Subject: Six-axis handling robot for our rental cells

We rent out cells that take sheets and cartons off a belt and stack them. We run and repair the cells ourselves. We need a six-axis handling robot on its own floor stand, with a light suction head, 300 a year.

It must carry 110 kg, with the load's centre of gravity up to 250 mm ahead of the tool face and 200 mm off its axis. Its reach is 2,980 mm from the vertical axis to the wrist's centre. Some cells add 50 kg of valve gear at the elbow. It turns 180° each way. Top speeds are 110°/s on the first three axes, 190°/s on the next two and 230°/s on the last. The suction head lifts 4 kg and loads stacks 1.8 m high, 1.8 m from the vertical axis.

The tool face follows ISO 9409-1-125-6-M10. The robot's mounting face is 820 mm above the floor, as in our present cells. The stand must fit on 1.5 by 1.5 m. The robot may weigh 1,200 kg, and everything together 1,800 kg. Our cabinet holds the 400 V drives; its cables end in size 16 B connectors, and there is air at 6 bar.

The halls are dusty, at 5 to 40 °C. A cell may stand switched off for a year and must still know its position. Our fitters should be able to change any motor in the hall without taking the arm apart, and we want few kinds of motor on the shelf.

We can pay about €45,000 each, without the cabinet. We understand that you have machining, grinding, gear-cutting, sheet-metal, welding and paint shops, and suppliers for castings, forgings, mouldings, extrusions, heat treatment and electronics.

# The design

**Where the 110 kg ends up**

I start at the tool, because every kilogram there is paid for again at the elbow and the shoulder. The load weighs 1,080 N. I put the tool face 215 mm past the bend axis, so the load sits up to 465 mm ahead of that axis and 200 mm beside it. That is √(465² + 200²) = 506 mm, or 546 N m on axes 4 and 5, and 216 N m on axis 6. I rate them at 638, 638 and 314 N m. On axis 5 this leaves 92 N m for the wrist's own weight.

The main choice is how to drive the forearm. With a motor and reducer at the elbow, the shoulder drive carries the whole moment of arm and load. With a crank beside the shoulder and a link up to the elbow, the two moments go to two drives. Axis 2 then lifts everything beyond the elbow as if it hung at the elbow. With a lower arm of 1,160 mm, the load asks 1,080 × 1.16 = 1,250 N m, about 200 kg of elbow, forearm and wrist ask 2,280, and arm and link bring it to about 4,400 N m. Axis 3 needs about 3,000 N m, plus 1,080 × (0.506 − 0.215) = 310 for the offset load. One shoulder drive would have to hold over 7,000 N m, and 72 kg more at the elbow. The parallelogram wins.

Axes 2 and 3 get the same 35 N m motor and 185:1 reducer: 35 × 185 × 0.8 = 5,180 N m, rated 5,100. The 50 kg of valve gear adds 50 × 9.81 × 1.16 = 570 N m, so axis 2 is asked about 5,000. On estimated masses that is too close to rule out a balancing spring, which would be one more wearing part for the buyer to pay for. The link swells to 72 mm in its lower half and serves as the forearm's counterweight.

**Reach without folding over**

A parallelogram must not fold flat, so polyurethane buffers stop it first, with the arm still 20° short of straight. The forearm is 1,490 mm long and lies 250 mm above the elbow, 1,511 mm on the slant. With the shoulder 350 mm out, the reach is 350 + √(1,160² + 1,511² + 2 × 1,160 × 1,511 × cos 20°) = 2,981 mm.

At peak torque the link pulls with 9,300 / 0.32 = 29 kN when it stands square to the crank. Toward the ends of its swing the same torque would pull harder, so the controller must limit it there. If only the two shoulder reducers held the arm and the crank, this pull would tilt them. So the arm has a second foot, which rides on the crank's journal in a 70 by 125 spherical roller bearing, and the force closes there.

That bearing also saves money. The left turret cheek alone sets the shoulder axis. The right reducer has 0.8 mm of play in its seat, is centred through the crank and is then screwed tight, so the two seats need no line boring.

**Half a turn each way**

On axis 1 a 24-tooth pinion drives 120 teeth and a hollow 35.6:1 reducer, 178:1 in all. The reducer is rated at 3,100 N m and 7,800 at peak. A fixed stop cannot allow 180° each way, because the stop itself takes up some of the circle. So a post on the base pushes a steel dog along a 35 mm rod under the turret, and the dog meets its buffer about 2° past half a turn. At peak torque it takes 7,800 / 0.298 = 26 kN. A swing into it at full speed asks more: the load alone brings 110 × (1.92 × 2.98)² / 2 = 1,800 J, or 90 kN over the 20 mm buffer. So rod and dog must be stronger and the buffer longer before release.

**A light forearm**

Three wrist motors of 7 kg each could sit at the wrist. There they would ask 21 × 9.81 × 1.49 = 310 N m of axis 3, so I put them behind the elbow. The price is a hollow shaft with a rod inside it, mitre gears and spur gears. Axis 4 turns the whole tube through 102:1; axes 5 and 6 have 120:1 and 91:1.

The tube is 150 by 4 mm in S355. Weight and load tilt its root with about 2,800 N m, and the load's offset with 310 more, which is 48 MPa on a section modulus of 65,200 mm³. A hard stop, at an estimated 8,000 N m, gives 123 MPa, under the yield point of 355. The fatigue of its butt welds has still to be worked out. The crossed roller bearing behind it holds 157 kN × 0.115 m = 18,000 N m.

The elbow housing and the wrist are aluminium, since a kilogram at the elbow costs axis 2 another 11 N m. The lower arm stays ductile iron, cheaper and stiffer. This makes a joint of two metals. Over 35 K, ears 260 mm apart grow about 0.1 mm more than the iron between them, enough to lose the preload of taper bearings. A steel shaft through both bearings therefore holds the preload, and a sleeve slides in the left ear. The shim lies under the left cap and can be changed with the joint in place.

**Making 300 a year**

Turret, base, arm, crank and link are sand-cast in iron, and the elbow, wrist and tilt housings and the wrist's two covers in A356-T6. Most of these are hollow and some are oil-tight, and I don't expect 300 sets to pay for metal moulds. Castings need draft, cores and 3 to 5 mm of stock on machined faces. The stand is sawn 80 mm tube and plasma-cut plate, welded. Brackets and panels are laser-cut. Shafts are sawn from ground stock, which leaves keyseats and end features to machine. The fast spur gears are hobbed, case-hardened and ground. The forearm's flanges are ground after welding and stress relief, so that weld distortion doesn't reach the fits.

I buy motors, reducers, mitre gears, bearings and seals. There are only two kinds of motor.

**Cables, assembly and repair**

Motor lines, encoder cables and air rise through an 80 mm liner in axis 1. Half a turn over 0.46 m is 390° per metre. The signal cables bear 400, so that margin is thin: they need more free length or a higher rating. The head's conduit runs along an outside boom, where a fitter can reach it.

The stand is anchored first, then base and turret go on. Arm and crank are lowered between the cheeks, and the shoulder reducers and motors come in from outside. The wrist is shimmed on a bench with its long shafts, then joined to the forearm and the elbow. The link, boom and head follow, and the harness, panels and floor plate come last.

Every motor comes off with four screws. The wrist pinions are 92 mm across and pass the 95 mm motor openings. Except on axis 1, the oil must be drained first, and the arm propped, because the brake leaves with the motor.

**Against the brief**

- Load and offsets: met for holding torque, by estimate. The extra 50 kg: not shown until the parts are weighed; if they come out heavier, the elbow must be lightened or a spring added. The thin cast walls are to be tested under load.
- Reach: not shown in use. The 2,981 mm are reached just as the buffer touches, and each degree short of it costs 4 mm, so the buffer's seat on the link must be set back. Turn: met, 180° each way.
- Speeds: the motors reach them all, at 3,390 of 3,400 rpm on axes 2 and 3 and 3,810 of 4,000 on axis 5, and by the sum at the end the rod of axis 6 would whirl only at about twice its top speed. With a stretched, fully loaded arm, axes 2 and 3 miss 110°/s: 5.5 kW leaves 2,300 N m at that speed. They hold 5,100 N m up to 30°/s, and the controller must slow such moves. Full speed there would take 5,000 N m × 1.92 rad/s / 0.8 = 12 kW on axis 2 and 3,310 × 1.92 / 0.8 = 8 kW on axis 3, with larger reducers too, so I ask the buyer: may these moves be slower?
- Suction head: lift met, four cups pull 170 N against 39 N. Top of the stack: met, with the arm upright the cups are 2,065 mm above the floor and 1,838 mm out. Bottom of the stack: missed. The head's conduit lets axis 5 turn only 60° up from there, so at 1.8 m the level cups come down to about 440 mm above the floor. To reach the floor it needs about 68°, so the conduit must get a longer loop at the wrist, or the buyer must agree to a raised stacking table.
- Tool face: met for screws, pin, the 80 mm recess and the 160 mm rim. A rim of 150 mm would save about 0.7 kg, but tools that centre on the rim wouldn't fit.
- Mounting height, 400 V, air and connectors: met.
- Floor space: met, 1,310 by 1,270 mm over the pads.
- Mass: met by estimate, 1,070 kg for the robot and 1,620 kg in all.
- Dust and temperature: to be tested. Gear rooms, bearings and terminal box are sealed.
- A year switched off: met with a fresh cell. The encoders' cell lasts 12,000 hours, and a year has 8,760.
- Motor changes and kinds of motor: met.
- Price: not costed; parts and shop hours must still be added up against the €45,000. The sand castings, the missing line boring and balancer, and the shared motors serve it.

Some weak spots remain. With the head's conduit fitted, axis 4 is limited to 60° each way, axis 5 to 60° up and 30° down, and axis 6 to 90° each way. The head can reach the stand, and the folded wrist the robot's own foot, so software limits must prevent both. The 20 mm rod, taken as simply held between the bushes at its two ends, would whirl at 1,770 rpm, below its top speed of 2,010. So a third bush sits halfway along, with a wall of 1.5 mm, bonded into the 23 mm bore of the hollow shaft around it. That shaft, 4.3 kg over the 995 mm between its bearings, would whirl at 5,100 rpm by itself, and with the 2.9 kg rod at √((4.3 × 5,100² + 2.9 × 1,770²) / 7.2) = 4,100 rpm, about twice the rod's top speed. The bearings beyond the bushes stiffen the rod too, but I want that run tested.

design.py (build123d, millimetres) builds the pieces and their assembly, and ends with product, the parts list, where each made piece names the folder of its shop programs. Its other words: bodies: what moves as one, the first standing still; joins: how the copies of a body hold; joints: a tree, each at 0 in the pose drawn; stops: copies that meet at the end of a range; loops: pins that close a linkage; couples: gears, screws, belts and cables; followers: pushed along until they touch; order: each copy with the way it comes from, and how far; show: about six seconds of the product at work; stands: false if it is held, hung or bolted down; mounted: what a wall, door or bench holds; pushed: stays until it is moved on; yearly: how many are made in a year; spec: the ratings, loads, sizes and flows of such a product; drives: what moves each axis; tools: tool points with their payload; harnesses: wires and cables with their ends, holds and runs, cut to length. Part 1 of 5:

FILE: design.py
"""Six-axis handling robot with a parallelogram arm, 110 kg at 2980 mm, on its pedestal and with its suction head."""
import functools
import math
from collections import namedtuple

from build123d import *


# ---------------------------------------------------------------- Axes and pose
BASE_FACE = 820
SHOULDER_OUT, SHOULDER_UP = 350, 830
ARM_LENGTH, CRANK_RADIUS = 1160, 320
ELBOW_OFFSET, FOREARM_LENGTH, FLANGE_OUT = 250, 1490, 215
CRANK_ANGLE, FOREARM_DIP = 15, 19.5
WRIST_BEND = 90 - FOREARM_DIP
ARM_RANGE, CRANK_RANGE, OVERTRAVEL = [-75, 95], [-256 + 90 + FOREARM_DIP, -10 + 90 + FOREARM_DIP], 2
LINKAGE_RANGE = [-55, 80]  # axis 2 plus axis 3; at 80 the wrist's centre has its full reach

# ---------------------------------------------------------------- Fits and foundry practice
PRESS, CUP_PRESS, CLOSE, BOND, SLIP, PILOT_PLAY = 0.02, 0.06, 0.02, 0.04, 0.05, 0.2  # on the diameter: two interferences, four clearances
NIP = 1  # a shaft ends this far inside what its end washer clamps
CORD, GLAND_H, GLAND_W = 2, 1.5, 2.7  # O-rings are squeezed by 25 % and fill 78 %
LEAD_IN, STOCK, DRAFT, TOOLING_HOLE = 0.5, 4, 2, 5
PITCH = {3: 0.5, 4: 0.7, 5: 0.8, 6: 1, 8: 1.25, 10: 1.5, 12: 1.75, 16: 2, 20: 2.5, 24: 3}
CLEAR = {3: 3.4, 4: 4.5, 5: 5.5, 6: 6.6, 8: 9, 10: 11, 12: 13.5, 16: 17.5, 20: 22, 24: 25}
CAP_HEAD = {3: (5.5, 2.5), 4: (7, 3), 5: (8.5, 4), 6: (10, 5), 8: (13, 6), 10: (16, 8), 12: (18, 10), 16: (24, 14)}  # ISO 4762: head, key
HEXAGON = {4: (7, 2.8, 3.2), 6: (10, 4, 5.2), 8: (13, 5.3, 6.8), 20: (30, 12.5, 18), 24: (36, 15, 21.5)}  # ISO 4017 and 4032: flats, head, nut
KEY, KEY_LENGTH, LONG_KEY = 6, 20, 36  # their flanks bear 95 MPa at most, at peak torque
KEY_HIGH, KEY_SUNK, KEYWAY_RISE = {6: 6, 10: 8}, {6: 3.5, 10: 5}, {6: 2.8, 10: 3.3}  # DIN 6885, by the key's width

# ---------------------------------------------------------------- Pedestal
STAND_W, STAND_D, PLATE = 900, 830, 20
TUBE, TUBE_WALL, TUBE_CORNER = 80, 5, 8
LEG_LENGTH = BASE_FACE - 3 * PLATE - TUBE
BRACE_RISE, BRACE_LEAN, BRACE_FOOT = (LEG_LENGTH - TUBE) / 2, 20, 245
BOTTOM_W, BOTTOM_D, TOP_INSET = 1120, 1080, 12
PAD, PAD_X, PAD_Y, ANCHOR_OFF = 300, 505, 485, 115

# ---------------------------------------------------------------- Base and turret, from the base face
FOOT_X, FOOT_Y, FOOT_HIGH, FOOT_R = 300, 310, 65, 50
SKIRT_Z, SKIRT_R, DECK_R, DECK_Z, BASE_WALL = 10, 325, 298, 210, 18
BASE_TOP, BASE_CEILING = 232, 192
BOX_HALF, BOX_REAR, BOX_TOP, PANEL_LEAN = 198, -440, 247, 10
PANEL_T, PANEL_HIGH, PANEL_HALF, PANEL_SEAM, LOCK_WASHER = 3, 234, 186, 45, 0.7
PANEL_FOAM, PANEL_GAP, SPACER_D, MULLION = 6, 4, 10, 38  # spacers let the panels squeeze their gasket by a third
FLOOR_TOP, FLOOR_OPENING, FLOOR_D, FLOOR_T, FLOOR_RUBBER, FLOOR_GAP = 30, 452, 496, 3, 2, 1.7
BAR_LENGTH, BAR_SIDE, BAR_WAYS, BAR_PITCH = 110, 12, 10, 8  # the earth bar
POST_Y, POST_TOP, POST_WIDE, POST_DEEP, GAUGE_R = -298, 350, 84, 56, 282
# The stop of axis 1 trails: the base's post pushes a dog along a rod under the turret, and the dog meets a buffer just past half a turn each way
DOG_Y, DOG_T, DOG_NOSE, DOG_TIP, DOG_BOTTOM = 308, 50, 56, 34, 274
DOG_HEAD, STOP_ROD_Z, STOP_ROD_D, ROD_LUG_R, ROD_LUG_T, SLEW_BUFFER_D, SLEW_BUFFER_L, SLEW_BUFFER_GRIP = 70, 388, 35, 32, 28, 63, 20, 0.8
TURRET_FACE, TURRET_R, TURRET_RIM, DRUM_R, DRUM_TOP, TURRET_DECK = 325, 226, 370, 195, 428, 448
MOTOR_1_ANGLE, MOTOR_1_FACE, CENTRE_GEAR_Z = 240, 465, 386
CHEEK_IN, CHEEK_OUT, RING_IN, RING_OUT, RING_R = 226, 256, 178, 275, 168
HUB_FACE, HUB_R, HUB_THICK, MOTOR_FACE = 170, 140, 37, 330
CABLE_HOLE, CLIP_AT = (130, 452), (305, 540)

# ---------------------------------------------------------------- Lower arm, crank and link
ARM_WALL, ARM_RECESS_WALL = 9, 13
LUG_PAD_W, LUG_PAD_H, LUG_PAD_T, LUG_PAD_AT = 250, 300, 30, (-150, 0, 230)  # it thickens the left wall behind the stop lug
ARM_ROWS = [(0, -150, 119, -112, 124), (145, -148, 121, -105, 135), (290, -136, 122, -95, 142), (435, -125, 123, -87, 145), (580, -123, 123, -83, 141),
            (725, -123, 123, -81, 133), (870, -123, 123, -80, 124), (1015, -123, 123, -78, 108), (1160, -123, 123, -62, 62)]  # z, left, right, rear, front
ARM_CORNER, EYE_R, EYE_FACE, BRIDGE_R = 36, 65, 125, 46
ARM_FOOT_R, ARM_FOOT_IN, JOURNAL_SHOULDER = 92, 78, 122
WINDOW_W, WINDOW_H, WINDOW_Z, FORK_ROOT = 124, 200, 605, 965
LINK_X, LINK_THICK, LINK_BELLY, FORK_GAP, PIN_SEAT, PIN_D = 146, 38, 73, 56, 48, 40
LINK_FACE, LINK_SEAL, LINK_ENDS = 24.5, 5, ((0, 54), (ARM_LENGTH, 48))  # each eye's height and radius
CRANK_EYE, CRANK_OUT = 55, 220

# ---------------------------------------------------------------- Elbow and forearm, along the forearm from the elbow
ELBOW_DRUM_R, GEAR_FACE, ROLL_FACE, ROLL_OUT, BOOM_PAD = 150, -20, 110, 135, 450
EAR_R, EAR_IN, EAR_OUT, EAR_BORE, SADDLE_Z = 75, 130, 206, 80, 78
LEVER_IN, LEVER_OUT, LEVER_EYE = 103, 204, 42
MOTOR_PLATE_T, WRIST_MOTOR_ANGLES = 20, (165, 225, 285)
FOREARM_D, FOREARM_WALL, TUBE_FLANGE, ROOT_THICK, TUBE_NECK = 150, 4, 18, 31, 32
BOOM, BOOM_WALL, BOOM_LENGTH, BOOM_TAIL, BOOM_RISE, BOOM_POST, BOOM_FOOT_T, BOOM_Y, BOOM_MITRE = 50, 2.5, 1280, 145, 2, 60, 8, 45, 50

# ---------------------------------------------------------------- Wrist, from its centre
WRIST_REAR, WRIST_LEFT, WRIST_RIGHT, WRIST_FORK = -335, -120, 120, 88
WRIST_DRUM_R, TILT_R, TILT_HALF, NOSE_R, NOSE_FACE, SPIN_OUT = 138, 92, 85, 84, 150, 177
BEND_COVER_HIGH, BEND_COVER_RIM, GEAR_COVER_HIGH, GEAR_COVER_RIM, COVER_WALL = 58, 30, 52, 14, 5
WRIST_WALL, WRIST_RIM, WRIST_POCKET = 7, 18, 23
WRIST_PAD_AT, WRIST_PAD_TOP = (16, -245), 114

# ---------------------------------------------------------------- Gearing
Gear = namedtuple("Gear", "module teeth start width backlash", defaults=(0.06,))  # each wheel of a pair gives this backlash
# All gear rooms are oil baths, of synthetic ISO VG 150, with shaft seals and vent valves. The spur gears of axes 4 to 6 run at up to 17.5 m/s, and are
# case-hardened and ground to grade 5. Those of axis 1 run at 10 m/s, and are hobbed to grade 7 and nitrided; their centres may close by 0.27 before they bind
MITRE_BACKLASH, GEAR_WIDTH, GEAR_HUB, GEAR_WEB, GEAR_RIM, THRUST_D, THRUST_T = 0.06, 12, 23, 4, 6.5, 52, 3
SLEW_PINION, CENTRE_GEAR = Gear(2.5, 24, -80, 27, 0.1), Gear(2.5, 120, 0, 24, 0.1)
WRIST_PINIONS = [Gear(2, 44, start, GEAR_WIDTH) for start in (-84, -58, -35)]
ELBOW_WHEEL, CROSS_PINION, MIDDLE_WHEEL, WRIST_WHEEL = (Gear(2, teeth, 0, GEAR_WIDTH) for teeth in (76, 40, 64, 96))
MITRE_MODULE, MITRE_TEETH, MITRE_FACE, MITRE_NOSE, MITRE_BACK = 3, 24, 13, 27, 50
SPIN_PLANE, BEND_PLANE = 122, 137
ROD_D, HOLLOW_D, HOLLOW_WALL, BUSH_D, BUSH_LENGTH, END_FLOAT = 20, 35, 6, 24, 20, 0.3
SHIM, CARTRIDGE_FLANGE, SUPPORT_T = 1, 6, 2  # each of the six mitre gears is set by a shim, which is ground to the measured size, 0.7 to 1.3
SLEW_RATIO, SHOULDER_RATIO, ROLL_RATIO, BEND_RATIO, SPIN_RATIO = 35.6, 185, 59, 29, 35

# ---------------------------------------------------------------- Bought units
Motor = namedtuple("Motor", "square length flange pilot circle screw shaft reach key end_screw")
MAIN_MOTOR = Motor(190, 265, 16, 180, 215, 12, 32, 79, 10, 10)
WRIST_MOTOR = Motor(108, 190, 14, 95, 115, 8, 19, 64, 6, 6)
Reducer = namedtuple("Reducer", "carrier body flange seat thick length bore pilot")  # from the output face inward
SHOULDER_REDUCER = Reducer(210, 250, 296, RING_OUT - HUB_FACE, 20, 125, 50, 100)
ROLL_REDUCER = Reducer(200, 230, 298, 5, 20, 85, 62, 120)
BEND_REDUCER = Reducer(156, 186, 222, WRIST_RIGHT - TILT_HALF, 12, 66, 36, 80)
SPIN_REDUCER = Reducer(108, 132, 168, 9, 18, 85, 30, 30)
SLEW_DRUM, SLEW_FLANGE, SLEW_CORE, SLEW_PILOT, SLEW_BORE, SLEW_THICK, SLEEVE_D, SPIGOT = 380, 436, 300, 180, 130, 25, 100, 4
Bearing = namedtuple("Bearing", "bore race outside width")
B6004, B6007, B6904, B6907 = Bearing(20, 27, 42, 12), Bearing(35, 44, 62, 14), Bearing(20, 25.5, 37, 9), Bearing(35, 42, 55, 10)
B61807, B61822 = Bearing(35, 38.5, 47, 7), Bearing(110, 120, 140, 16)
B32006, B33112, B2214 = Bearing(30, 42, 55, 17), Bearing(60, 78, 100, 30), Bearing(70, 82, 125, 38)
RB20025, ROLL_SHOULDERS = Bearing(200, 226, 260, 25), (215, 245)
ROLL_NIP = 0.02  # root flange and roll ring are faced to their own bearing, and stand off the reducer by this until their screws clamp its rings
Seal = namedtuple("Seal", "bore outside width")
SHAFT_SEAL, ROD_SEAL, TRUNNION_SEAL = Seal(HOLLOW_D, 52, 7), Seal(ROD_D, 26, 4), Seal(B61822.bore, 130, 10)
SCREW_SEAL = Seal(5.7, 9, 1)  # a bonded seal for M5
BUFFER_L, BUFFER_W, BUFFER_H, BUFFER_PITCH = 90, 34, 18, 50
CLAMP_W, CLAMP_T, CLAMP_H, CLAMP_CENTRE, CLAMP_PITCH, TRUNK_D, ARM_BUNDLE_D = 72, 28, 86, 60, 56, 30, 23
CONDUIT_D, CLIP_D, HOLDER_CENTRE, RIVET_HEAD = 30, 11, 26, 1
BOARD_W, BOARD_H, BOARD_T, STANDOFF = 80, 100, 1.6, 10

# ---------------------------------------------------------------- Suction head
# The 110 kg are the flange's. Four cups of this head pull 170 N at 0.8 bar, and it is rated for sheets and cartons of 4 kg
ADAPTER_T, BEAM_L, BEAM_W, BEAM_H, BEAM_BEND, BEAM_T = 42, 830, 210, 158, 9, 2  # sheet thickness
RAIL, RAIL_L, RAIL_BORE, CUP_Y, SIDE_CUP_Y, CUP_LENGTH = 30, 790, 8.5, 310, 370, 68


# ================================================================ Sketches and features
def polar(r, angle):
    return r * math.cos(math.radians(angle)), r * math.sin(math.radians(angle))


def tan(angle):
    return math.tan(math.radians(angle))


def circle_of(d, count, first=0.0):
    return [polar(d / 2, first + 360 * k / count) for k in range(count)]


def corners(x, y, about=(0, 0)):
    return [(about[0] + a * x, about[1] + b * y) for a, b in ((1, 1), (-1, 1), (-1, -1), (1, -1))]


def facing(way, x=0.0, y=0.0, z=0.0):
    """The plane through a point that looks along "+X", "-Y" and so on."""
    normal = [(1 if way[0] == "+" else -1) * (axis == way[1]) for axis in "XYZ"]
    return Plane((x, y, z), x_dir=(0, 1, 0) if way[1] == "X" else (1, 0, 0), z_dir=normal)


def toward(way, x=0.0, y=0.0, z=0.0):
    return facing(way, x, y, z).location


def outline(points, radius=0):
    """A polygon with rounded corners; a third number gives a corner its own radius."""
    with BuildSketch() as sketch:
        anticlockwise = sum(a[0] * b[1] - b[0] * a[1] for a, b in zip(points, points[1:] + points[:1])) > 0
        Polygon(*[p[:2] for p in (points if anticlockwise else points[::-1])], align=None)
        for p in points:
            if r := (p[2] if len(p) > 2 else radius):
                fillet(sketch.vertices().sort_by_distance((*p[:2], 0))[0], r)
    return sketch.face()


def oblong(w, h, radius=0, about=(0, 0)):
    return outline(corners(w / 2, h / 2, about), radius)


def disc(d, about=(0, 0)):
    return Face(Wire.make_circle(d / 2, Plane(origin=about)))


def hull(*circles):
    """The taut outline round circles (x, y, r), given anticlockwise."""
    pairs = list(zip(circles, circles[1:] + circles[:1]))
    normals = [math.degrees(math.atan2(b[1] - a[1], b[0] - a[0]) - math.acos((a[2] - b[2]) / math.dist(a[:2], b[:2]))) for a, b in pairs]
    rim = lambda c, angle: Vector(c[:2]) + Vector(polar(c[2], angle))
    with BuildSketch() as sketch:
        with BuildLine():
            for (a, b), here, then in zip(pairs, normals, normals[1:] + normals[:1]):
                Line(rim(a, here), rim(b, here))
                ThreePointArc(rim(b, here), rim(b, here + (then - here) % 360 / 2), rim(b, then))
        make_face()
    return sketch.face()


def hexagon(flats):
    return outline(circle_of(flats / math.cos(math.pi / 6), 6))


def slab(face, height, plane=Plane.XY, mode=Mode.ADD):
    extrude(plane * face, height, dir=plane.z_dir, mode=mode)


def boss(face, height, plane=Plane.XY, edge=0, draft=DRAFT):
    """A cast pad: it narrows by its draft, and its far edge is rounded."""
    with BuildPart() as part:
        extrude(face if face.normal_at().Z > 0 else -face, height, taper=draft)
        if edge:
            fillet(part.faces().sort_by(Axis.Z)[-1].edges(), edge)
    return plane * part.solid()


def spun(points, plane=Plane.XY, mode=Mode.ADD):
    """Revolves a section of (radius, height) points about the plane's normal."""
    revolve(plane * (Plane.XZ * outline(points)), Axis(plane.origin, plane.z_dir), mode=mode)


def blend(part, radius):
    """Fillets the seam that the last feature made."""
    fillet(part.edges(Select.NEW), radius)


CONE = -1


class Round(namedtuple("Round", "start outside inside edge", defaults=((), LEAD_IN))):
    """A turned shape: from its start, steps of (diameter, up to z), outside and inside; a CONE runs from one neighbour to the other. Every outer corner has a lead-in."""

    def side(self, steps, sign):
        points, z = [], self.start
        for k, (d, to) in enumerate(steps):
            for level, other, way in ((z, k - 1, 1), (to, k + 1, -1)) * (d != CONE):
                proud = d and self.edge and (not 0 <= other < len(steps) or steps[other][0] != CONE and sign * (d - steps[other][0]) > 2.5 * self.edge)
                points += [(d / 2 - sign * self.edge, level), (d / 2, level + way * self.edge)][::way] if proud else [(d / 2, level)]
            z = to
        return points

    end = property(lambda self: self.outside[-1][1])
    skin = property(lambda self: self.side(self.outside, 1))
    hollow = property(lambda self: self.side(self.inside or [(0, self.end)], -1))


def turned(shape, plane=Plane.XY, mode=Mode.ADD):
    spun([p for p in shape.skin + shape.hollow[::-1] if p[0] or any(q[0] and q[1] == p[1] for q in shape.skin + shape.hollow)], plane, mode)


def ring(bore, outside, width, start=0.0, edge=0.0):
    return Round(start, [(outside, start + width)], [(bore, start + width)], edge)


# Machined features. Each lies on a plane that looks out of the metal.
Flat = namedtuple("Flat", "plane face stock hole", defaults=(STOCK, 0))
Seat = namedtuple("Seat", "plane d depth cored fit", defaults=(0, True))
Stud = namedtuple("Stud", "plane d depth clear")  # a round that is left standing, on a floor as wide as clear
Recess = namedtuple("Recess", "plane inner outer depth")  # a ring-shaped pocket that leaves a web between a hub and a rim
Holes = namedtuple("Holes", "plane points d depth thread through reamed spot", defaults=(0, True, False, None))  # spot: the counterbore above the plane


def tapped(plane, points, size, depth, through=False, spot=None):
    return Holes(plane, points, round(size - PITCH[size] + 0.01, 1), depth, size, through, False, spot)


def clearing(plane, points, size, depth, sunk=0):
    return Holes(plane, points, CLEAR[size], depth, spot=(CAP_HEAD[size][0] + (2 if size > 6 else 1), sunk) if sunk else None)


def reamed(plane, points, d, depth, through=False):
    return Holes(plane, points, d, depth, 0, through, True)


def gland_d(pilot):
    return round(pilot) + 2 * GLAND_W


def sealed(seat):
    """A pilot's seat, with the gland of an O-ring at its mouth."""
    return [seat._replace(d=gland_d(seat.d), depth=GLAND_H, fit=False), seat._replace(plane=seat.plane.offset(-GLAND_H), depth=seat.depth - GLAND_H)]


def ringed(seat):
    """The same under a shim, where the O-ring seals on the pilot's side."""
    return [seat._replace(d=seat.d + 2 * GLAND_H, depth=GLAND_W, fit=False), seat._replace(plane=seat.plane.offset(-GLAND_W), depth=seat.depth - GLAND_W)]


def drill_depth(holes):
    return holes.depth + (0 if holes.through else 3 * PITCH[holes.thread] if holes.thread else 2 * holes.reamed)


def places(holes, lift=0.0):
    return [holes.plane.location * Pos(x, y, lift) for x, y in holes.points]


def hole_cutter(holes):
    r, deep = holes.d / 2 - 0.03 * holes.reamed, drill_depth(holes)
    wide = (holes.thread or holes.d) / 2
    mouth = [(0, holes.spot[1]), (holes.spot[0] / 2, holes.spot[1]), (holes.spot[0] / 2, 0), (wide, 0)] if holes.spot else [(0, 1), (wide, 1)]
    floor = [(wide, -deep - 1), (0, -deep - 1)] if holes.through else [(wide, -holes.depth), (r, -holes.depth), (r, -deep), (0, -deep - r * tan(31))]
    with BuildPart() as cutter:
        spun(list(dict.fromkeys(mouth + floor))[::-1])
    return cutter.solid()


def machine(*features):
    """Faces and seats in the order given, then all holes."""
    drilled = []
    for f in features:
        if isinstance(f, Flat):
            slab(Face(f.face.outer_wire().offset_2d(3)), f.stock + 1, f.plane, Mode.SUBTRACT)
        elif isinstance(f, Seat):
            r = f.d / 2
            spun([(0, -f.depth), (r, -f.depth), *([(r, -LEAD_IN), (r + LEAD_IN, 0)] if f.fit else [(r, 0)]), (0, 0)], f.plane, Mode.SUBTRACT)
        elif isinstance(f, Stud):
            r = f.d / 2
            spun([(r, -f.depth), (f.clear / 2, -f.depth), (f.clear / 2, 1), (r - LEAD_IN - 1, 1), (r, -LEAD_IN)], f.plane, Mode.SUBTRACT)
        elif isinstance(f, Recess):
            slab(disc(f.outer) - disc(f.inner), -f.depth, f.plane, Mode.SUBTRACT)
        else:
            cutter = hole_cutter(f)
            drilled += [place * cutter for place in places(f)]
    if drilled:
        add(drilled, mode=Mode.SUBTRACT)


def lathe_piece(shape, *features):
    with BuildPart() as part:
        turned(shape)
        machine(*features)
    return part.part


def flat_piece(face, thickness, *features):
    with BuildPart() as part:
        slab(face, thickness)
        machine(*features)
    return part.part


def shim_piece(pilot, outside, points, screw):
    return flat_piece(disc(outside) - disc(pilot + 0.5), SHIM, clearing(facing("+Z", z=SHIM), points, screw, SHIM))


def cast_piece(body, room, features):
    with BuildPart() as part:
        add(body)
        if room:
            add(room, mode=Mode.SUBTRACT)
        machine(*features)
    return part.part


class Strip(namedtuple("Strip", "thick radius width legs turns")):
    """Folded sheet: straight legs along x, and between them square bends, up (1) or down (-1)."""

    def leg(self, number):
        """The underside of a leg, from where it starts."""
        place = Location()
        for length, turn in zip(self.legs[:number], self.turns):
            centre = self.radius + self.thick if turn > 0 else -self.radius
            place = place * Pos(length, 0, centre) * Rot(0, -90 * turn, 0) * Pos(0, 0, -centre)
        return Plane(place)

    def top(self, number):
        return self.leg(number).offset(self.thick)


def folded(strip, shapes=None):
    for k, length in enumerate(strip.legs):
        plane = strip.leg(k)
        slab((shapes or {}).get(k) or oblong(length, strip.width, about=(length / 2, 0)), strip.thick, plane)
        if k < len(strip.turns):
            centre = strip.radius + strip.thick if strip.turns[k] > 0 else -strip.radius
            section = plane * (facing("+X", length) * oblong(strip.width, strip.thick, about=(0, strip.thick / 2)))
            revolve(section, Axis(plane.from_local_coords((length, 0, centre)), plane.y_dir * -strip.turns[k]), 90)


Cut = namedtuple("Cut", "side wall corner length start end", defaults=(0, 0))  # square tube along z, and the mitres at its ends


def sawn(cut):
    slab(oblong(cut.side, cut.side, cut.corner) - oblong(cut.side - 2 * cut.wall, cut.side - 2 * cut.wall, cut.corner - cut.wall), cut.length + 2 * cut.side, Plane.XY.offset(-cut.side))
    split(bisect_by=Plane((0, 0, 0), z_dir=(-tan(cut.start), 0, 1)), keep=Keep.TOP)
    split(bisect_by=Plane((0, 0, cut.length), z_dir=(-tan(cut.end), 0, 1)), keep=Keep.BOTTOM)


def tube_piece(cut, *features):
    with BuildPart() as part:
        sawn(cut)
        machine(*features)
    return part.part


def tooth_flank(module, teeth, backlash):
    """(radius, half the tooth's angle) from root to tip of a 20 degree involute."""
    pitch = module * teeth / 2
    base, root, tip = pitch * math.cos(math.radians(20)), pitch - 1.25 * module, pitch + module
    involute = lambda r: math.tan(a := math.acos(min(base / r, 1))) - a
    half = (math.pi * module / 2 - backlash) / (2 * pitch) + involute(pitch)
    return [(r, math.degrees(half - involute(r))) for r in (root, max(root, base), pitch, tip)]


def tooth_outline(flank, teeth):
    (root, foot), (low, _), (pitch, middle), (tip, land) = flank
    step, edges = 360 / teeth, []
    for at in (k * step for k in range(teeth)):
        rise, fall = ([polar(r, at + side * half) for r, half in ((root, foot), (low, foot), (pitch, middle), (tip, land))] for side in (-1, 1))
        edges += [Edge.make_line(*rise[:2])] if low > root else []
        edges += [Edge.make_three_point_arc(*rise[1:]), Edge.make_line(rise[3], fall[3]), Edge.make_three_point_arc(*fall[:0:-1])]
        edges += [Edge.make_line(fall[1], fall[0])] if low > root else []
        edges.append(Edge.make_line(fall[0], polar(root, at + step - foot)))
    return Wire(edges)


def tip_d(gear):
    return gear.module * (gear.teeth + 2)


def centres(a, b):
    return a.module * (a.teeth + b.teeth) / 2


def rim_bore(gear):
    return tip_d(gear) - 4.5 * gear.module - 2 * GEAR_RIM


def gear_recess(gear, hub):
    """A large wheel is a rim on a thin web"""
    return Recess(facing("+Z", z=gear.start + gear.width), hub, rim_bore(gear), gear.width - GEAR_WEB)


def gear_piece(blank, gear, key=KEY, features=()):
    """A turned blank, its teeth, and a keyway toward +x."""
    web = tip_d(gear) - 5 * gear.module
    with BuildPart() as part:
        turned(blank._replace(outside=[(min(d, web), z) for d, z in blank.outside]))
        if key:
            top = min(blank.inside)[0] / 2 + KEYWAY_RISE[key]
            slab(oblong(top, key, about=(top / 2, 0)), blank.end - blank.start, Plane.XY.offset(blank.start), Mode.SUBTRACT)
        machine(*features)
        slab(Face(tooth_outline(tooth_flank(gear.module, gear.teeth, gear.backlash), gear.teeth), [Wire.make_circle(web / 2 - 1.5)]), gear.width, Plane.XY.offset(gear.start))
    return part.part


def key_face(z, length=KEY_LENGTH, width=KEY):
    return hull((0, z - (length - width) / 2, width / 2), (0, z + (length - width) / 2, width / 2))


def shaft_piece(shape, d, keys, *features, length=KEY_LENGTH):
    """A shaft with keyseats toward +x."""
    with BuildPart() as part:
        turned(shape)
        for z in keys:
            slab(key_face(z, length), KEY, facing("+X", d / 2 - KEY_SUNK[KEY]), Mode.SUBTRACT)
        machine(*features)
    return part.part


# ================================================================ Bolt circles that two pieces share
FEET, BASE_DOWELS = corners(FOOT_X, FOOT_Y), [(FOOT_X + 4, 48 - FOOT_Y), (-FOOT_X - 4, FOOT_Y - 48)]
SLEW_CARRIER_RING, SLEW_CASE_RING, CENTRE_GEAR_RING, SLEEVE_RING = circle_of(240, 12, 15), circle_of(410, 16, 11.25), circle_of(156, 6), circle_of(120, 4, 15)
HUB_RING, CHEEK_RING = circle_of(166, 12, 15), circle_of(274, 24, 7.5)
FLOOR_RING, CAP_RING, PIN_RING = circle_of(476, 16, 11.25), circle_of(112, 4, 10), circle_of(52, 3, 90)
ROLL_CASE_RING, ROOT_RING = circle_of(280, 16, 11.25), circle_of(178, 12, 15)
WRIST_RING = [polar(91, 45 + 90 * k + side * 9) for k in range(4) for side in (-1, 1)]
BEND_CASE_RING, BEND_CARRIER_RING, TRUNNION_RING = circle_of(204, 12, 15), circle_of(120, 8, 22.5), circle_of(95, 6)
SPIN_CASE_RING, SPIN_CARRIER_RING = circle_of(152, 12, 15), circle_of(58, 6)
TOOL_RING, TOOL_DOWEL, TOOL_RECESS = circle_of(125, 6), [polar(62.5, 90)], 80  # ISO 9409-1-125-6-M10
BUFFER_HOLES, CLAMP_HOLES = [(-BUFFER_PITCH / 2, 0), (BUFFER_PITCH / 2, 0)], [(-CLAMP_PITCH / 2, 0), (CLAMP_PITCH / 2, 0)]
CENTRE = [(0, 0)]


def motor_ring(motor):
    return circle_of(motor.circle, 4, 45)


def oil_port(plane, depth):
    return tapped(plane, CENTRE, 10, depth, True, spot=(20, 5))


# ================================================================ Pedestal
ANCHOR_HOLES = Holes(facing("+Z", z=PLATE), [(ANCHOR_OFF, ANCHOR_OFF), (-ANCHOR_OFF, ANCHOR_OFF), (ANCHOR_OFF, -ANCHOR_OFF)], CLEAR[20], PLATE)
LEVELLING_HOLES = tapped(facing("+Z", z=PLATE), corners(PAD_X, PAD_Y), 20, PLATE, True)
TOP_PLATE_HOLES = [Holes(facing("+Z", z=PLATE), FEET, CLEAR[24], PLATE), reamed(facing("+Z", z=PLATE), BASE_DOWELS, 16, PLATE, True)]
HATCH = hull((0, 0, FLOOR_D / 2 + 10), (255, 0, 70))  # the base's floor plate comes off through it
STAND_EARTH = tapped(facing("-Z", 295, -170), CENTRE, 6, PLATE, True)
stand_tube = functools.partial(Cut, TUBE, TUBE_WALL, TUBE_CORNER)
LEG = stand_tube(LEG_LENGTH)
TOP_CROSS_RAIL, TOP_SIDE_RAIL = stand_tube(STAND_W - TUBE, -45, 45), stand_tube(STAND_D - TUBE, -45, 45)
MID_CROSS_RAIL, MID_SIDE_RAIL = stand_tube(STAND_W - 2 * TUBE), stand_tube(STAND_D - 2 * TUBE)
BRACE = stand_tube(BRACE_RISE / math.cos(math.radians(BRACE_LEAN)), -BRACE_LEAN, -BRACE_LEAN)
UPPER_BRACE_FOOT = BRACE_FOOT - (BRACE_RISE + TUBE) * tan(BRACE_LEAN)
BRACE_CHEEK = Flat(Plane(Rot(0, BRACE_LEAN, 0) * toward("-X", -UPPER_BRACE_FOOT, 0, BRACE_RISE - 62)), oblong(TUBE, 130), 46)


def vent(cut, way="-X"):
    """Lets the air out of a tube that is welded shut"""
    return Holes(facing(way, z=cut.length / 2).offset(cut.side / 2), CENTRE, 5, cut.wall)


def make_floor_pad():
    return flat_piece(oblong(PAD, PAD, 10), PLATE, ANCHOR_HOLES)


def make_bottom_plate():
    with BuildPart() as part:
        slab(oblong(BOTTOM_W, BOTTOM_D), PLATE)
        chamfer(part.edges().filter_by(Axis.Z), 20)
        machine(LEVELLING_HOLES)
    return part.part


def make_top_plate():
    return flat_piece(oblong(STAND_W - 2 * TOP_INSET, STAND_D - 2 * TOP_INSET, 25) - HATCH, PLATE, *TOP_PLATE_HOLES, STAND_EARTH)


def make_leg():
    return tube_piece(LEG)


def make_top_cross_rail():
    return tube_piece(TOP_CROSS_RAIL, vent(TOP_CROSS_RAIL))


def make_top_side_rail():
    return tube_piece(TOP_SIDE_RAIL)


def make_mid_cross_rail():
    return tube_piece(MID_CROSS_RAIL, vent(MID_CROSS_RAIL))


def make_mid_side_rail():
    return tube_piece(MID_SIDE_RAIL, vent(MID_SIDE_RAIL))


def make_lower_brace():
    return tube_piece(BRACE)


def make_upper_brace():
    return tube_piece(BRACE, BRACE_CHEEK)


# ================================================================ Base
PANEL = Plane(Pos(0, BOX_REAR, SKIRT_Z + 3) * Rot(90 - PANEL_LEAN, 0, 0))
WINDOW_HALF, WINDOW_LOW, WINDOW_HIGH, TOP_PORT = 162, 24, 200, (-72, 211)
PANEL_WINDOWS = [outline([(a, WINDOW_LOW), (b, WINDOW_LOW), (b, WINDOW_HIGH), (a, WINDOW_HIGH)], 12) for a, b in ((-WINDOW_HALF, PANEL_SEAM - MULLION / 2), (PANEL_SEAM + MULLION / 2, WINDOW_HALF))]
PANEL_WINDOWS.append(hull((TOP_PORT[0], WINDOW_HIGH - 11, 12), (*TOP_PORT, 12)))  # a mullion backs the panels' seam
CONNECTOR_SPAN, BLANK_SPAN = (-PANEL_HALF, PANEL_SEAM - 1), (PANEL_SEAM + 1, PANEL_HALF)
CONNECTOR_SCREWS, BLANK_SCREWS = ([(x, y) for x in (a + 9, b - 9) for y in (10, PANEL_HIGH - 10)] for a, b in (CONNECTOR_SPAN, BLANK_SPAN))
BASE_CLAMP = tapped(facing("-Z", 0, -190, 150), CLAMP_HOLES, 6, 16)
BASE_BOLTS = Holes(facing("+Z", z=FOOT_HIGH), FEET, CLEAR[24], FOOT_HIGH, spot=(48, 4))
SLEW_CARRIER_SCREWS = clearing(facing("-Z", z=BASE_CEILING + 2), SLEW_CARRIER_RING, 16, BASE_TOP - BASE_CEILING - 2, 4)
SLEW_DRAIN = oil_port(facing("-Z", 76, 0, BASE_CEILING + 2), BASE_TOP - SPIGOT - BASE_CEILING - 3)
BAR_HOLES = [(-47, 0), (47, 0)]
BAR_SEAT = tapped(facing("-Z", -112, -132, BASE_CEILING - 16), BAR_HOLES, 5, 14, spot=(26, STOCK))  # two bare bosses
BASE_EARTH = tapped(facing("-Z", 280, 30, SKIRT_Z), CENTRE, 6, 13)
FLOOR_SEAT = Seat(facing("-Z", z=SKIRT_Z), FLOOR_D + 4, 3, FLOOR_OPENING, False)
FLOOR_TAPS = tapped(FLOOR_SEAT.plane.offset(-FLOOR_SEAT.depth), FLOOR_RING, 6, 9)
BASE_SOLES = [Flat(facing("-Z"), hull((x, y, FOOT_R), (0.8 * x, 0.8 * y, 72))) for x, y in FEET]
BASE_TOP_CUTS = [Flat(facing("+Z", z=BASE_TOP), disc(392), hole=96), *sealed(Seat(facing("+Z", z=BASE_TOP), SLEW_PILOT, SPIGOT + 1, 104)),
                 Seat(facing("+Z", z=BASE_TOP - SPIGOT - 1), 120, 12, 104)]
POST_FACE = Flat(facing("+Z", 0, POST_Y, POST_TOP), oblong(POST_WIDE, POST_DEEP, 12))
PANEL_SCREWS, SEAM_SCREWS = tapped(PANEL, CONNECTOR_SCREWS + BLANK_SCREWS, 6, 11), tapped(PANEL, [(PANEL_SEAM - 10, y) for y in (45, 120, 195)], 4, 11)
LAND_R, LAND_HIGH, LAND_ANGLES = 277, 6, [90 + 11.25 * (k + 0.5) for k in range(-13, 13)]  # a cell that narrows the range of axis 1 bolts a stop bracket across three of these lands
BASE_JIG_HOLES = [BASE_CLAMP, BAR_SEAT, BASE_EARTH, PANEL_SCREWS, SEAM_SCREWS, reamed(facing("+Z", z=FOOT_HIGH + 2), BASE_DOWELS, 16, FOOT_HIGH + 2, True),
                  reamed(facing("+Z", 0, -GAUGE_R, POST_TOP), CENTRE, 8, 12),  # takes the pin of the calibration gauge
                  tapped(POST_FACE.plane, [(-12, -14), (12, -14)], 5, 10),  # for a cell's own index plate
                  tapped(facing("+Z", z=DECK_Z + LAND_HIGH), [polar(LAND_R, angle) for angle in LAND_ANGLES], 10, 14)]


def base_plan(z):
    """The skirt, and the connector box that flares into it."""
    rise = z - SKIRT_Z
    half, rear = BOX_HALF - rise * tan(DRAFT), BOX_REAR + (z - PANEL.origin.Z) * tan(PANEL_LEAN)
    with BuildSketch() as sketch:
        Circle(SKIRT_R + (DECK_R - SKIRT_R) * rise / (DECK_Z - SKIRT_Z))
        Polygon((-half, rear), (half, rear), (half + 22, -100), (-half - 22, -100), align=None)
        fillet([v for v in sketch.vertices() if rear + 1 < v.Y < -1], 90)
    return facing("+Z", z=z) * sketch.face()


@functools.cache
def base_body():
    with BuildPart() as part:
        loft([base_plan(SKIRT_Z), base_plan(BOX_TOP + 5)])
        slab(outline([(-500, BOX_TOP), (-326, BOX_TOP, 40), (-256, DECK_Z, 60), (400, DECK_Z), (400, 300), (-500, 300)]), 800, facing("+X", -400), Mode.SUBTRACT)
        fillet([e for e in part.edges() if e.center().Z > DECK_Z - 1 and (abs(e.center().X) > 50 or e.center().Y > 0)], 8)
        add([boss(hull((x, y, FOOT_R), (0.5 * x, 0.5 * y, 122)), FOOT_HIGH + 2 - SKIRT_Z, facing("+Z", z=SKIRT_Z), 6, 3) for x, y in FEET])
        blend(part, 20)
        spun([(0, DECK_Z - 5), (268, DECK_Z - 5), (198, BASE_TOP - 8, 4), (194, BASE_TOP + STOCK), (0, BASE_TOP + STOCK)], Plane.XY.rotated((0, 0, -90)))
        add([boss(oblong(34, 38, 4), 2 * LAND_HIGH, Plane(Rot(0, 0, angle) * Pos(LAND_R, 0, DECK_Z - LAND_HIGH)), 1.5) for angle in LAND_ANGLES])
        add([boss(hull((x, y, FOOT_R - 1), (0.86 * x, 0.86 * y, 62)), SKIRT_Z + STOCK, facing("-Z", z=SKIRT_Z)) for x, y in FEET])
        loft([facing("+Z", 0, POST_Y, z) * oblong(w, d, 12) for z, w, d in ((DECK_Z - 4, 230, 92), (246, 140, 72), (280, 99, 62), (315, 88, 59), (POST_TOP + STOCK, POST_WIDE, POST_DEEP))])
    return part.part


@functools.cache
def base_room():
    with BuildPart() as part:
        spun([(0, -50), (FLOOR_OPENING / 2 - 4, -50), (FLOOR_OPENING / 2, SKIRT_Z), (FLOOR_OPENING / 2 + 1, FLOOR_TOP, 4), (SKIRT_R - BASE_WALL - 4, FLOOR_TOP, 8),
              (DECK_R - BASE_WALL - 12, BASE_CEILING, 24), (53, BASE_CEILING), (52, BASE_TOP + 40), (0, BASE_TOP + 40)])
        for window in PANEL_WINDOWS:
            slab(window, 60, PANEL.offset(-30))
        slab(outline([(-412, FLOOR_TOP), (-200, FLOOR_TOP), (-200, BASE_CEILING - 2), (-268, BASE_CEILING - 2), (-330, 222), (-378, 222)], 8), 340, facing("+X", -170))
        add(boss(oblong(90, 46, 18, (0, POST_Y)), 90, facing("+Z", z=BASE_CEILING - 12), 4, 6))
        add(boss(oblong(CLAMP_W + 20, CLAMP_T + 16, 10), 50, BASE_CLAMP.plane.offset(-50), 3), mode=Mode.SUBTRACT)
        add([boss(disc(24), 22, Plane(place)) for place in places(BAR_SEAT, -20)], mode=Mode.SUBTRACT)
    return part.part


def make_base():
    return cast_piece(base_body(), base_room(), [*BASE_SOLES, *BASE_TOP_CUTS, POST_FACE, BASE_BOLTS, SLEW_CARRIER_SCREWS, SLEW_DRAIN, FLOOR_SEAT, FLOOR_TAPS, *BASE_JIG_HOLES])


def make_floor_plate():
    return flat_piece(disc(FLOOR_D), FLOOR_T, clearing(facing("+Z", z=FLOOR_T), FLOOR_RING, 6, FLOOR_T))


def make_floor_gasket():
    return flat_piece(disc(FLOOR_D) - disc(FLOOR_OPENING), FLOOR_RUBBER, clearing(facing("+Z", z=FLOOR_RUBBER), FLOOR_RING, 6, FLOOR_RUBBER))


def make_panel_gasket():
    """One piece of closed-cell foam under both panels and their seam"""
    with BuildPart() as part:
        slab(panel_face((-PANEL_HALF, PANEL_HALF)), PANEL_FOAM)
        for window in PANEL_WINDOWS:
            slab(window, PANEL_FOAM, mode=Mode.SUBTRACT)
        machine(SPACER_HOLES._replace(plane=facing("+Z", z=PANEL_FOAM)))
    return part.part


SOCKETS, SOCKET_OPENING, SOCKET_HOLES = [(-108, 140), (-40, 140)], (35, 82), corners(16, 51.5)  # heavy-duty size 16 B: power, signals
AIR_INLET, EARTH_STUD, SPARE_PORTS = (11, 118), (-82, 42), [TOP_PORT, (11, 180), (11, 152), (-148, 60)]
HANDLE_AT, HANDLE_D, HANDLE_PITCH, HANDLE_OUT = (-150, 138), 10, 96, 40
SPACER_HOLES = Holes(PANEL, PANEL_SCREWS.points + SEAM_SCREWS.points, SPACER_D, PANEL_FOAM)
BOARD_AT, BOARD_HOLES = (108, 112), corners(BOARD_W / 2 - 6, BOARD_H / 2 - 6)
CELL_AT = (-26, 4)
CELL_PEGS = Holes(facing("+Z", *CELL_AT, BOARD_T), [(2.75, 6), (49.25, -6)], 2.6, BOARD_T)  # the AA cell's holder, Keystone 2460
PANEL_FACE = facing("+Z", z=PANEL_T)
SOCKET_SCREWS = clearing(PANEL_FACE, [(x + u, y + v) for x, y in SOCKETS for u, v in SOCKET_HOLES], 4, PANEL_T)
HANDLE_SCREWS = clearing(PANEL_FACE, [(HANDLE_AT[0], HANDLE_AT[1] + side * HANDLE_PITCH / 2) for side in (-1, 1)], 4, PANEL_T)
STANDOFF_HOLES = Holes(PANEL_FACE, [(BOARD_AT[0] + x, BOARD_AT[1] + y) for x, y in BOARD_HOLES], 4.2, PANEL_T)


def panel_face(span):
    return oblong(span[1] - span[0], PANEL_HIGH, 4, (sum(span) / 2, PANEL_HIGH / 2))


def make_connector_panel():
    with BuildPart() as part:
        slab(panel_face(CONNECTOR_SPAN), PANEL_T)
        for at in SOCKETS:
            slab(oblong(*SOCKET_OPENING, 2, at), PANEL_T, mode=Mode.SUBTRACT)
        machine(clearing(PANEL_FACE, [*CONNECTOR_SCREWS, EARTH_STUD], 6, PANEL_T), Holes(PANEL_FACE, [AIR_INLET, *SPARE_PORTS], 16.2, PANEL_T),
                clearing(PANEL_FACE, SEAM_SCREWS.points, 4, PANEL_T), SOCKET_SCREWS, HANDLE_SCREWS)
    return part.part


def make_board_panel():
    return flat_piece(panel_face(BLANK_SPAN), PANEL_T, clearing(PANEL_FACE, BLANK_SCREWS, 6, PANEL_T), STANDOFF_HOLES)


def make_encoder_board():
    return flat_piece(oblong(BOARD_W, BOARD_H), BOARD_T, Holes(facing("+Z", z=BOARD_T), BOARD_HOLES, 3.2, BOARD_T), CELL_PEGS)


# ================================================================ Turret
MOTOR_1 = Plane(Rot(0, 0, MOTOR_1_ANGLE) * Pos(centres(SLEW_PINION, CENTRE_GEAR), 0, MOTOR_1_FACE))
DECK = facing("+Z", z=TURRET_DECK)
DECK_FACE = hull((0, 0, 68), (108, -36, 24), (108, 108, 24))
CHEEKS = [facing(way, 0, SHOULDER_OUT, SHOULDER_UP).offset(RING_OUT) for way in ("-X", "+X")]
CHEEK_OUTLINE = [(-92, 362, 10), (245, 362, 200), (450, 540, 260), (508, 830, 10), (330, 900, 10), (203, 858, 10)]
CHEEK_BOSSES, STOP_SHELF, STOP_LUG = [(-30, 390), (205, 392)], (-200, 125, 812), 50
BACK_STOP = tapped(Plane(Rot(ARM_RANGE[0] - OVERTRAVEL, 0, 0) * toward("-Z", STOP_SHELF[0], STOP_SHELF[1] - SHOULDER_OUT, STOP_SHELF[2] - SHOULDER_UP + BUFFER_H) * Rot(0, 0, 90)), BUFFER_HOLES, 6, 12)
FRONT_STOP = BACK_STOP._replace(plane=Plane(BACK_STOP.plane.location * Rot(0, 180, 0)).offset(STOP_LUG))  # both are on one lug of the lower arm
FRONT_SHELF = Plane(Pos(0, SHOULDER_OUT, SHOULDER_UP) * Rot(-ARM_RANGE[1] - OVERTRAVEL, 0, 0) * FRONT_STOP.plane.location * toward("+Y", 0, -20, BUFFER_H))
CROSS_WALL_Y, GAUGE_AT = 212, (245, 170, 840)
CROSS_WALL_PLUG = tapped(facing("+Z", 0, CROSS_WALL_Y, 510), CENTRE, 10, 16)
DOG_TRAVEL = round((POST_WIDE + DOG_NOSE) / 2 + DOG_Y * tan(OVERTRAVEL))
ROD_LUG_IN, ROD_ENDS = DOG_TRAVEL + DOG_HEAD / 2 + SLEW_BUFFER_L, [facing(way, 0, DOG_Y, STOP_ROD_Z) for way in ("-X", "+X")]
STOP_ROD = Round(-ROD_LUG_IN - ROD_LUG_T, [(STOP_ROD_D, ROD_LUG_IN + ROD_LUG_T)])  # the 26 kN of peak torque bend it with 280 MPa
ROD_HOLES = [Holes(end.offset(STOP_ROD.end), CENTRE, STOP_ROD_D + 0.5, ROD_LUG_T) for end in ROD_ENDS]
ROD_SCREWS = tapped(facing("+Y", 0, DOG_Y + ROD_LUG_R, STOP_ROD_Z), [(side * (ROD_LUG_IN + ROD_LUG_T / 2), 0) for side in (-1, 1)], 8, ROD_LUG_R - STOP_ROD_D / 2, True)
GAUGE_HOLES = [tapped(facing("+Z", 0, -GAUGE_R, TURRET_RIM), CENTRE, 12, TURRET_RIM - POST_TOP - 4, True), tapped(facing("-Y", *GAUGE_AT), CENTRE, 12, 14)]
CRANK_BUFFER = tapped(Plane(Pos(LINK_X + 2, -205, -80) * Rot(-10, 0, 0) * toward("-Z") * Rot(0, 0, 90)), BUFFER_HOLES, 6, 12)
STOP_RIB = Plane(Pos(0, SHOULDER_OUT, SHOULDER_UP) * Rot(CRANK_RANGE[1] + OVERTRAVEL - CRANK_ANGLE, 0, 0) * CRANK_BUFFER.plane.location).offset(BUFFER_H)

SLEW_PORT = oil_port(facing("+Z", *polar(146, 296), TURRET_DECK), 36)
BRACKET_FEET = [(106, -30), (106, 100)]
TURRET_UNDER_CUTS = [Flat(facing("-Z", z=TURRET_FACE), disc(2 * TURRET_R), hole=340), *sealed(Seat(facing("-Z", z=TURRET_FACE), SLEW_DRUM + SLIP, 11, 320)),
                     tapped(facing("-Z", z=TURRET_FACE), SLEW_CASE_RING, 16, 25)]
TURRET_TOP_CUTS = [Flat(MOTOR_1, oblong(200, 200, 24)), Flat(DECK, DECK_FACE), *sealed(Seat(MOTOR_1, MAIN_MOTOR.pilot, SPIGOT + 1, 72)), *sealed(Seat(DECK, SLEEVE_D, 35, 90)),
                   tapped(MOTOR_1, motor_ring(MAIN_MOTOR), 12, 22), tapped(DECK, SLEEVE_RING, 6, 13), tapped(DECK, BRACKET_FEET, 8, 15), SLEW_PORT]
# The left seat alone sets the shoulder's axis. The right reducer has play in its seat: the arm's foot bearing centres it through the crank, and then its screws are tightened
CHEEK_PLAY = (0, 0.8)
CHEEK_CUTS = [[Flat(cheek, disc(2 * RING_R - 16), hole=250), Seat(cheek, SHOULDER_REDUCER.body + play, 30, 242), tapped(cheek, CHEEK_RING, 10, 23)] for cheek, play in zip(CHEEKS, CHEEK_PLAY)]
CHEEK_HOLES = [Holes(cheek.offset(RING_IN - RING_OUT).reverse(), CHEEK_RING, 8.5, 72) for cheek in CHEEKS]  # they meet the tapped holes
CLIP_HOLES = [tapped(Plane(Pos(0, *CLIP_AT) * Rot(-40, 0, 0) * toward(way) * Pos(0, 0, CHEEK_OUT)), CENTRE, 6, 11) for way in ("-X", "+X")]
FLOOR_TOOLING = Holes(facing("+Z", z=440), [(-168, 184), (168, 184), (-100, 242), (100, 242)], 8, 76)  # they hold the casting on the mill
CHEEK_TOOLING = [Holes(facing(way, 0, y, z).offset(CHEEK_OUT + 8), CENTRE, TOOLING_HOLE, 44) for way in ("-X", "+X") for y, z in ((130, 530), (225, 640), (350, 610), (280, 490))]
TURRET_JIG_HOLES = [*ROD_HOLES, ROD_SCREWS, CROSS_WALL_PLUG, *GAUGE_HOLES, *CHEEK_HOLES, *CLIP_HOLES,
                    *[tapped(facing(way, 0, y, z).offset(CHEEK_OUT + 8), CENTRE, 16, 26) for way in ("-X", "+X") for y, z in CHEEK_BOSSES]]


@functools.cache
def cheek():
    with BuildPart() as part:
        add(boss(outline(CHEEK_OUTLINE), CHEEK_OUT - CHEEK_IN, facing("+X", CHEEK_IN), 7))
        spun([(0, RING_IN), (RING_R - 2, RING_IN), (RING_R + 2, RING_IN + 4), (RING_R - 1, RING_OUT - 5, 8), (RING_R - 12, RING_OUT - 4), (RING_R - 13, RING_OUT + STOCK), (0, RING_OUT + STOCK)], facing("+X", 0, SHOULDER_OUT, SHOULDER_UP))
        blend(part, 5)
        add([boss(oblong(54, 52, 10, at), 37, facing("+X", CHEEK_OUT - 29)) for at in CHEEK_BOSSES])
    return part.part


@functools.cache
def turret_body():
    with BuildPart() as part:
        spun([(0, TURRET_FACE - STOCK), (TURRET_R, TURRET_FACE - STOCK), (TURRET_R - 2, TURRET_RIM - 4), (TURRET_R - 6, TURRET_RIM), (DRUM_R + 2, TURRET_RIM + 2, 8), (DRUM_R, DRUM_TOP, 10), (0, DRUM_TOP + 4)])
        slab(outline([(-70, 366), (235, 366, 150), (326, 436), (300, 446), (170, 424, 100), (-36, 424)], 6), 2 * CHEEK_IN + 8, facing("+X", -CHEEK_IN - 4))
        add([cheek(), mirror(cheek(), Plane.YZ, mode=Mode.PRIVATE)])
        add(boss(DECK_FACE, 34, DECK.offset(STOCK - 34)))
        add(boss(disc(40), 40, SLEW_PORT.plane.offset(-38)))
        add(boss(oblong(202, 202, 24), 40, MOTOR_1.offset(STOCK - 40)))
        spun([(0, -95), (80, -95), (92, -83), (98, -34), (0, -34)], MOTOR_1)
        add(boss(outline([(-50, 17, 8), (-70, -95, 4), (70, -95, 4), (50, 17, 8)]), 26, STOP_RIB) & boss(outline(CHEEK_OUTLINE), 130, facing("+X", CHEEK_OUT - 140), draft=1))
        _, y, z = STOP_SHELF  # the left cheek takes the arm's side loads, through a rib under each stop and a cross wall
        slab(outline([(y - 42, z), (y - 42, z - 28), (y + 22, z - 62, 40), (-25, 415), (8, 415), (y + 56, z - 76, 20), (y + 92, z - 56), (y + 76, z)], 5), 58, facing("+X", -RING_IN - 60))
        slab(outline([(90, 0), (-44, 0), (-44, -24), (76, -84, 80), (144, -160), (136, -50)], 5), 58, FRONT_SHELF)
        slab(outline([(282, 425), (308, 420), (436, 540, 240), (474, 730), (448, 730), (412, 553, 214)]), 50, facing("+X", -RING_IN - 54))
        slab(outline([(-CHEEK_IN - 4, 420), (88, 420), (84, 490, 14), (-130, 498, 60), (-CHEEK_IN - 4, 570)]), 22, facing("-Y", y=CROSS_WALL_Y + 11))
        add(boss(disc(34), 90, CROSS_WALL_PLUG.plane.offset(-90), 2))
        add([boss(oblong(w, h, 4, at), 4, facing("+X", CHEEK_OUT - 2)) for w, h, at in ((92, 22, (46, 468)), (72, 34, (44, 420)))])  # pads for the foundry's marks
        add(boss(oblong(32, 32, 6, (GAUGE_AT[1] + 16, GAUGE_AT[2])), 36, facing("+X", GAUGE_AT[0] - 18), 3))
        slab(hull((DOG_Y, STOP_ROD_Z, ROD_LUG_R), (DOG_Y, 420, 20), (235, 396, 20)), 2 * STOP_ROD.end, facing("+X", STOP_ROD.start))
        room, rim = ROD_LUG_R + 4, TURRET_R + 2 - DOG_Y  # the dog slides here, and the roof keeps it upright
        slab(outline([(rim, -room), (room, -room), (room, room), (-room, room, 8), (-room, 2, 8), (rim, -16)]), 2 * ROD_LUG_IN, ROD_ENDS[1].offset(-ROD_LUG_IN), Mode.SUBTRACT)
        add(boss(hull((0, -GAUGE_R, 18), (0, 24 - TURRET_R, 30)), GAUGE_HOLES[0].depth, facing("+Z", z=TURRET_RIM - GAUGE_HOLES[0].depth), 2))
    return part.part


@functools.cache
def turret_room():
    with BuildPart() as part:
        spun([(0, 300), (162, 300), (160, 411), (156, 415), (45, 415), (45, 480), (0, 480)])
        spun([(0, -97), (22, -97), (37, -82), (37, 20), (0, 20)], MOTOR_1)
        for plane in CHEEKS:
            spun([(0, -110), (128, -110), (128, -30), (121, -24), (120, 40), (0, 40)], plane)
        slab(oblong(64, 44, 14, CABLE_HOLE), 80, facing("+X", CHEEK_IN - 20))
        slab(oblong(64, 44, 14, CABLE_HOLE), 80, facing("+X", -CHEEK_IN - 60))
    return part.part


def make_turret():
    return cast_piece(turret_body(), turret_room(), [*TURRET_UNDER_CUTS, *TURRET_TOP_CUTS, *CHEEK_CUTS[0], *CHEEK_CUTS[1], *TURRET_JIG_HOLES, FLOOR_TOOLING, *CHEEK_TOOLING])


SLEEVE_FLANGE, SLEEVE_BORE, SLEEVE_NECK, LINER_BORE, LINER_RIM = 6, 90, 22, 80, 4
CABLE_SLEEVE = Round(-238, [(SLEEVE_D - SLIP, 0), (134, SLEEVE_FLANGE), (SLEEVE_D, SLEEVE_NECK)], [(SLEEVE_BORE, SLEEVE_NECK)], 1)
# The liner reaches below the base's ceiling, so that the harness touches no metal where it twists
SLEEVE_LINER = Round(BASE_CEILING - 4 - TURRET_DECK, [(SLEEVE_BORE - 0.5, -40), (SLEEVE_BORE + 0.1, SLEEVE_NECK), (SLEEVE_D - 2, SLEEVE_NECK + LINER_RIM)], [(LINER_BORE, SLEEVE_NECK + LINER_RIM)], 1.5)
BOOT_WALL, BOOT_CUFF, BOOT_TOP, BAND_W, BAND_T, TIE_T = 2.5, 14, 120, 9, 0.8, 1.8
DOG_BORE = Holes(facing("+X", DOG_HEAD / 2, 0, DOG_T / 2), CENTRE, ROD_HOLES[0].d, DOG_HEAD)
SLEEVE_SCREWS = clearing(facing("+Z", z=SLEEVE_FLANGE), SLEEVE_RING, 6, SLEEVE_FLANGE)
CENTRE_GEAR_BLANK = Round(0, [(tip_d(CENTRE_GEAR), CENTRE_GEAR.width)], [(SLEW_BORE, 14), (250, CENTRE_GEAR.width)])
CENTRE_GEAR_SCREWS = clearing(facing("+Z", z=14), CENTRE_GEAR_RING, 8, 14)
SLEW_PINION_BLANK = Round(SLEW_PINION.start, [(tip_d(SLEW_PINION), SLEW_PINION.start + SLEW_PINION.width), (50, -6)], [(MAIN_MOTOR.shaft, -6)])
ADAPTER_BACK, ADAPTER_RIM = HUB_FACE + SHOULDER_REDUCER.length, 10
ADAPTER_HIGH = MOTOR_FACE - ADAPTER_BACK
MOTOR_ADAPTER = Round(-SPIGOT, [(SHOULDER_REDUCER.carrier + 2 - SLIP, 0), (SHOULDER_REDUCER.flange, ADAPTER_RIM), (250, ADAPTER_HIGH)],
                      [(150, ADAPTER_HIGH - SPIGOT - 1), (MAIN_MOTOR.pilot, ADAPTER_HIGH - GLAND_H), (gland_d(MAIN_MOTOR.pilot), ADAPTER_HIGH)])
ADAPTER_PORTS = [oil_port(facing(way, z=21.5).offset(124), 49) for way in ("+Y", "-Y")]  # fill and drain
MOTOR_ADAPTER_HOLES = [clearing(facing("+Z", z=ADAPTER_RIM), CHEEK_RING, 10, ADAPTER_RIM), tapped(facing("+Z", z=ADAPTER_HIGH), motor_ring(MAIN_MOTOR), 12, 22)]
TURRET_BRACKET = Strip(4, 5, 190, (46, 264, 112), (1, -1))
TURRET_BRACKET_AT = Pos(127, 35, TURRET_DECK) * Rot(0, 0, 180)
GROMMET_AT, GROMMET_HOLE = (178, 35), 62
TRUNK_CLAMP = clearing(Plane(TURRET_BRACKET.leg(1).location * Pos(128, 35) * Rot(180, 0, 90)), CLAMP_HOLES, 6, TURRET_BRACKET.thick)
SHOULDER_CLAMP = clearing(Plane(TURRET_BRACKET.leg(2).location * Pos(60, -78) * Rot(180, 0, 0)), CLAMP_HOLES, 6, TURRET_BRACKET.thick)
TURRET_BRACKET_SCREWS = clearing(Plane(TURRET_BRACKET_AT.inverse() * DECK.offset(TURRET_BRACKET.thick).location), BRACKET_FEET, 8, TURRET_BRACKET.thick)


def make_cable_sleeve():
    return lathe_piece(CABLE_SLEEVE, SLEEVE_SCREWS)


def make_sleeve_liner():
    return lathe_piece(SLEEVE_LINER)


def make_stop_rod():
    return lathe_piece(STOP_ROD)


def make_stop_dog():
    """Its nose tapers, so that it bears on the top of the post, close to the rod."""
    half = [(DOG_TIP / 2, DOG_BOTTOM - STOP_ROD_Z, 6), (DOG_NOSE / 2, POST_TOP - 16 - STOP_ROD_Z, 0), (DOG_NOSE / 2, -ROD_LUG_R - 2, 6), (DOG_HEAD / 2, 6 - ROD_LUG_R, 0), (DOG_HEAD / 2, ROD_LUG_R, 3)]
    return flat_piece(outline(half + [(-x, y, r) for x, y, r in half[::-1]]), DOG_T, DOG_BORE)


def make_centre_gear():
    return gear_piece(CENTRE_GEAR_BLANK, CENTRE_GEAR, 0, [CENTRE_GEAR_SCREWS])


def make_slew_pinion():
    return gear_piece(SLEW_PINION_BLANK, SLEW_PINION, MAIN_MOTOR.key)


def make_motor_adapter():
    return lathe_piece(MOTOR_ADAPTER, *MOTOR_ADAPTER_HOLES, *ADAPTER_PORTS)


def make_turret_bracket():
    with BuildPart() as part:
        folded(TURRET_BRACKET)
        machine(TURRET_BRACKET_SCREWS, TRUNK_CLAMP, SHOULDER_CLAMP, Holes(TURRET_BRACKET.top(1), [GROMMET_AT], GROMMET_HOLE, TURRET_BRACKET.thick))
    return part.part


# ================================================================ Lower arm
ARM_HUB, ARM_FOOT, EYES = facing("-X", -HUB_FACE), facing("+X", JOURNAL_SHOULDER + 2), [facing(way, z=ARM_LENGTH) for way in ("-X", "+X")]
CRANK_STOP = tapped(Plane(Pos(105, -35.5, 300) * Rot(18, 0, 0) * toward("-Y") * Rot(0, 0, 90)), BUFFER_HOLES, 6, 12)
ARM_CLAMP = tapped(facing("-Y", 0, 90, WINDOW_Z), CLAMP_HOLES, 6, 16)
ARM_EARTH = tapped(facing("-Y", 42, 108, WINDOW_Z + 70), CENTRE, 6, 13)  # a bare boss behind the window
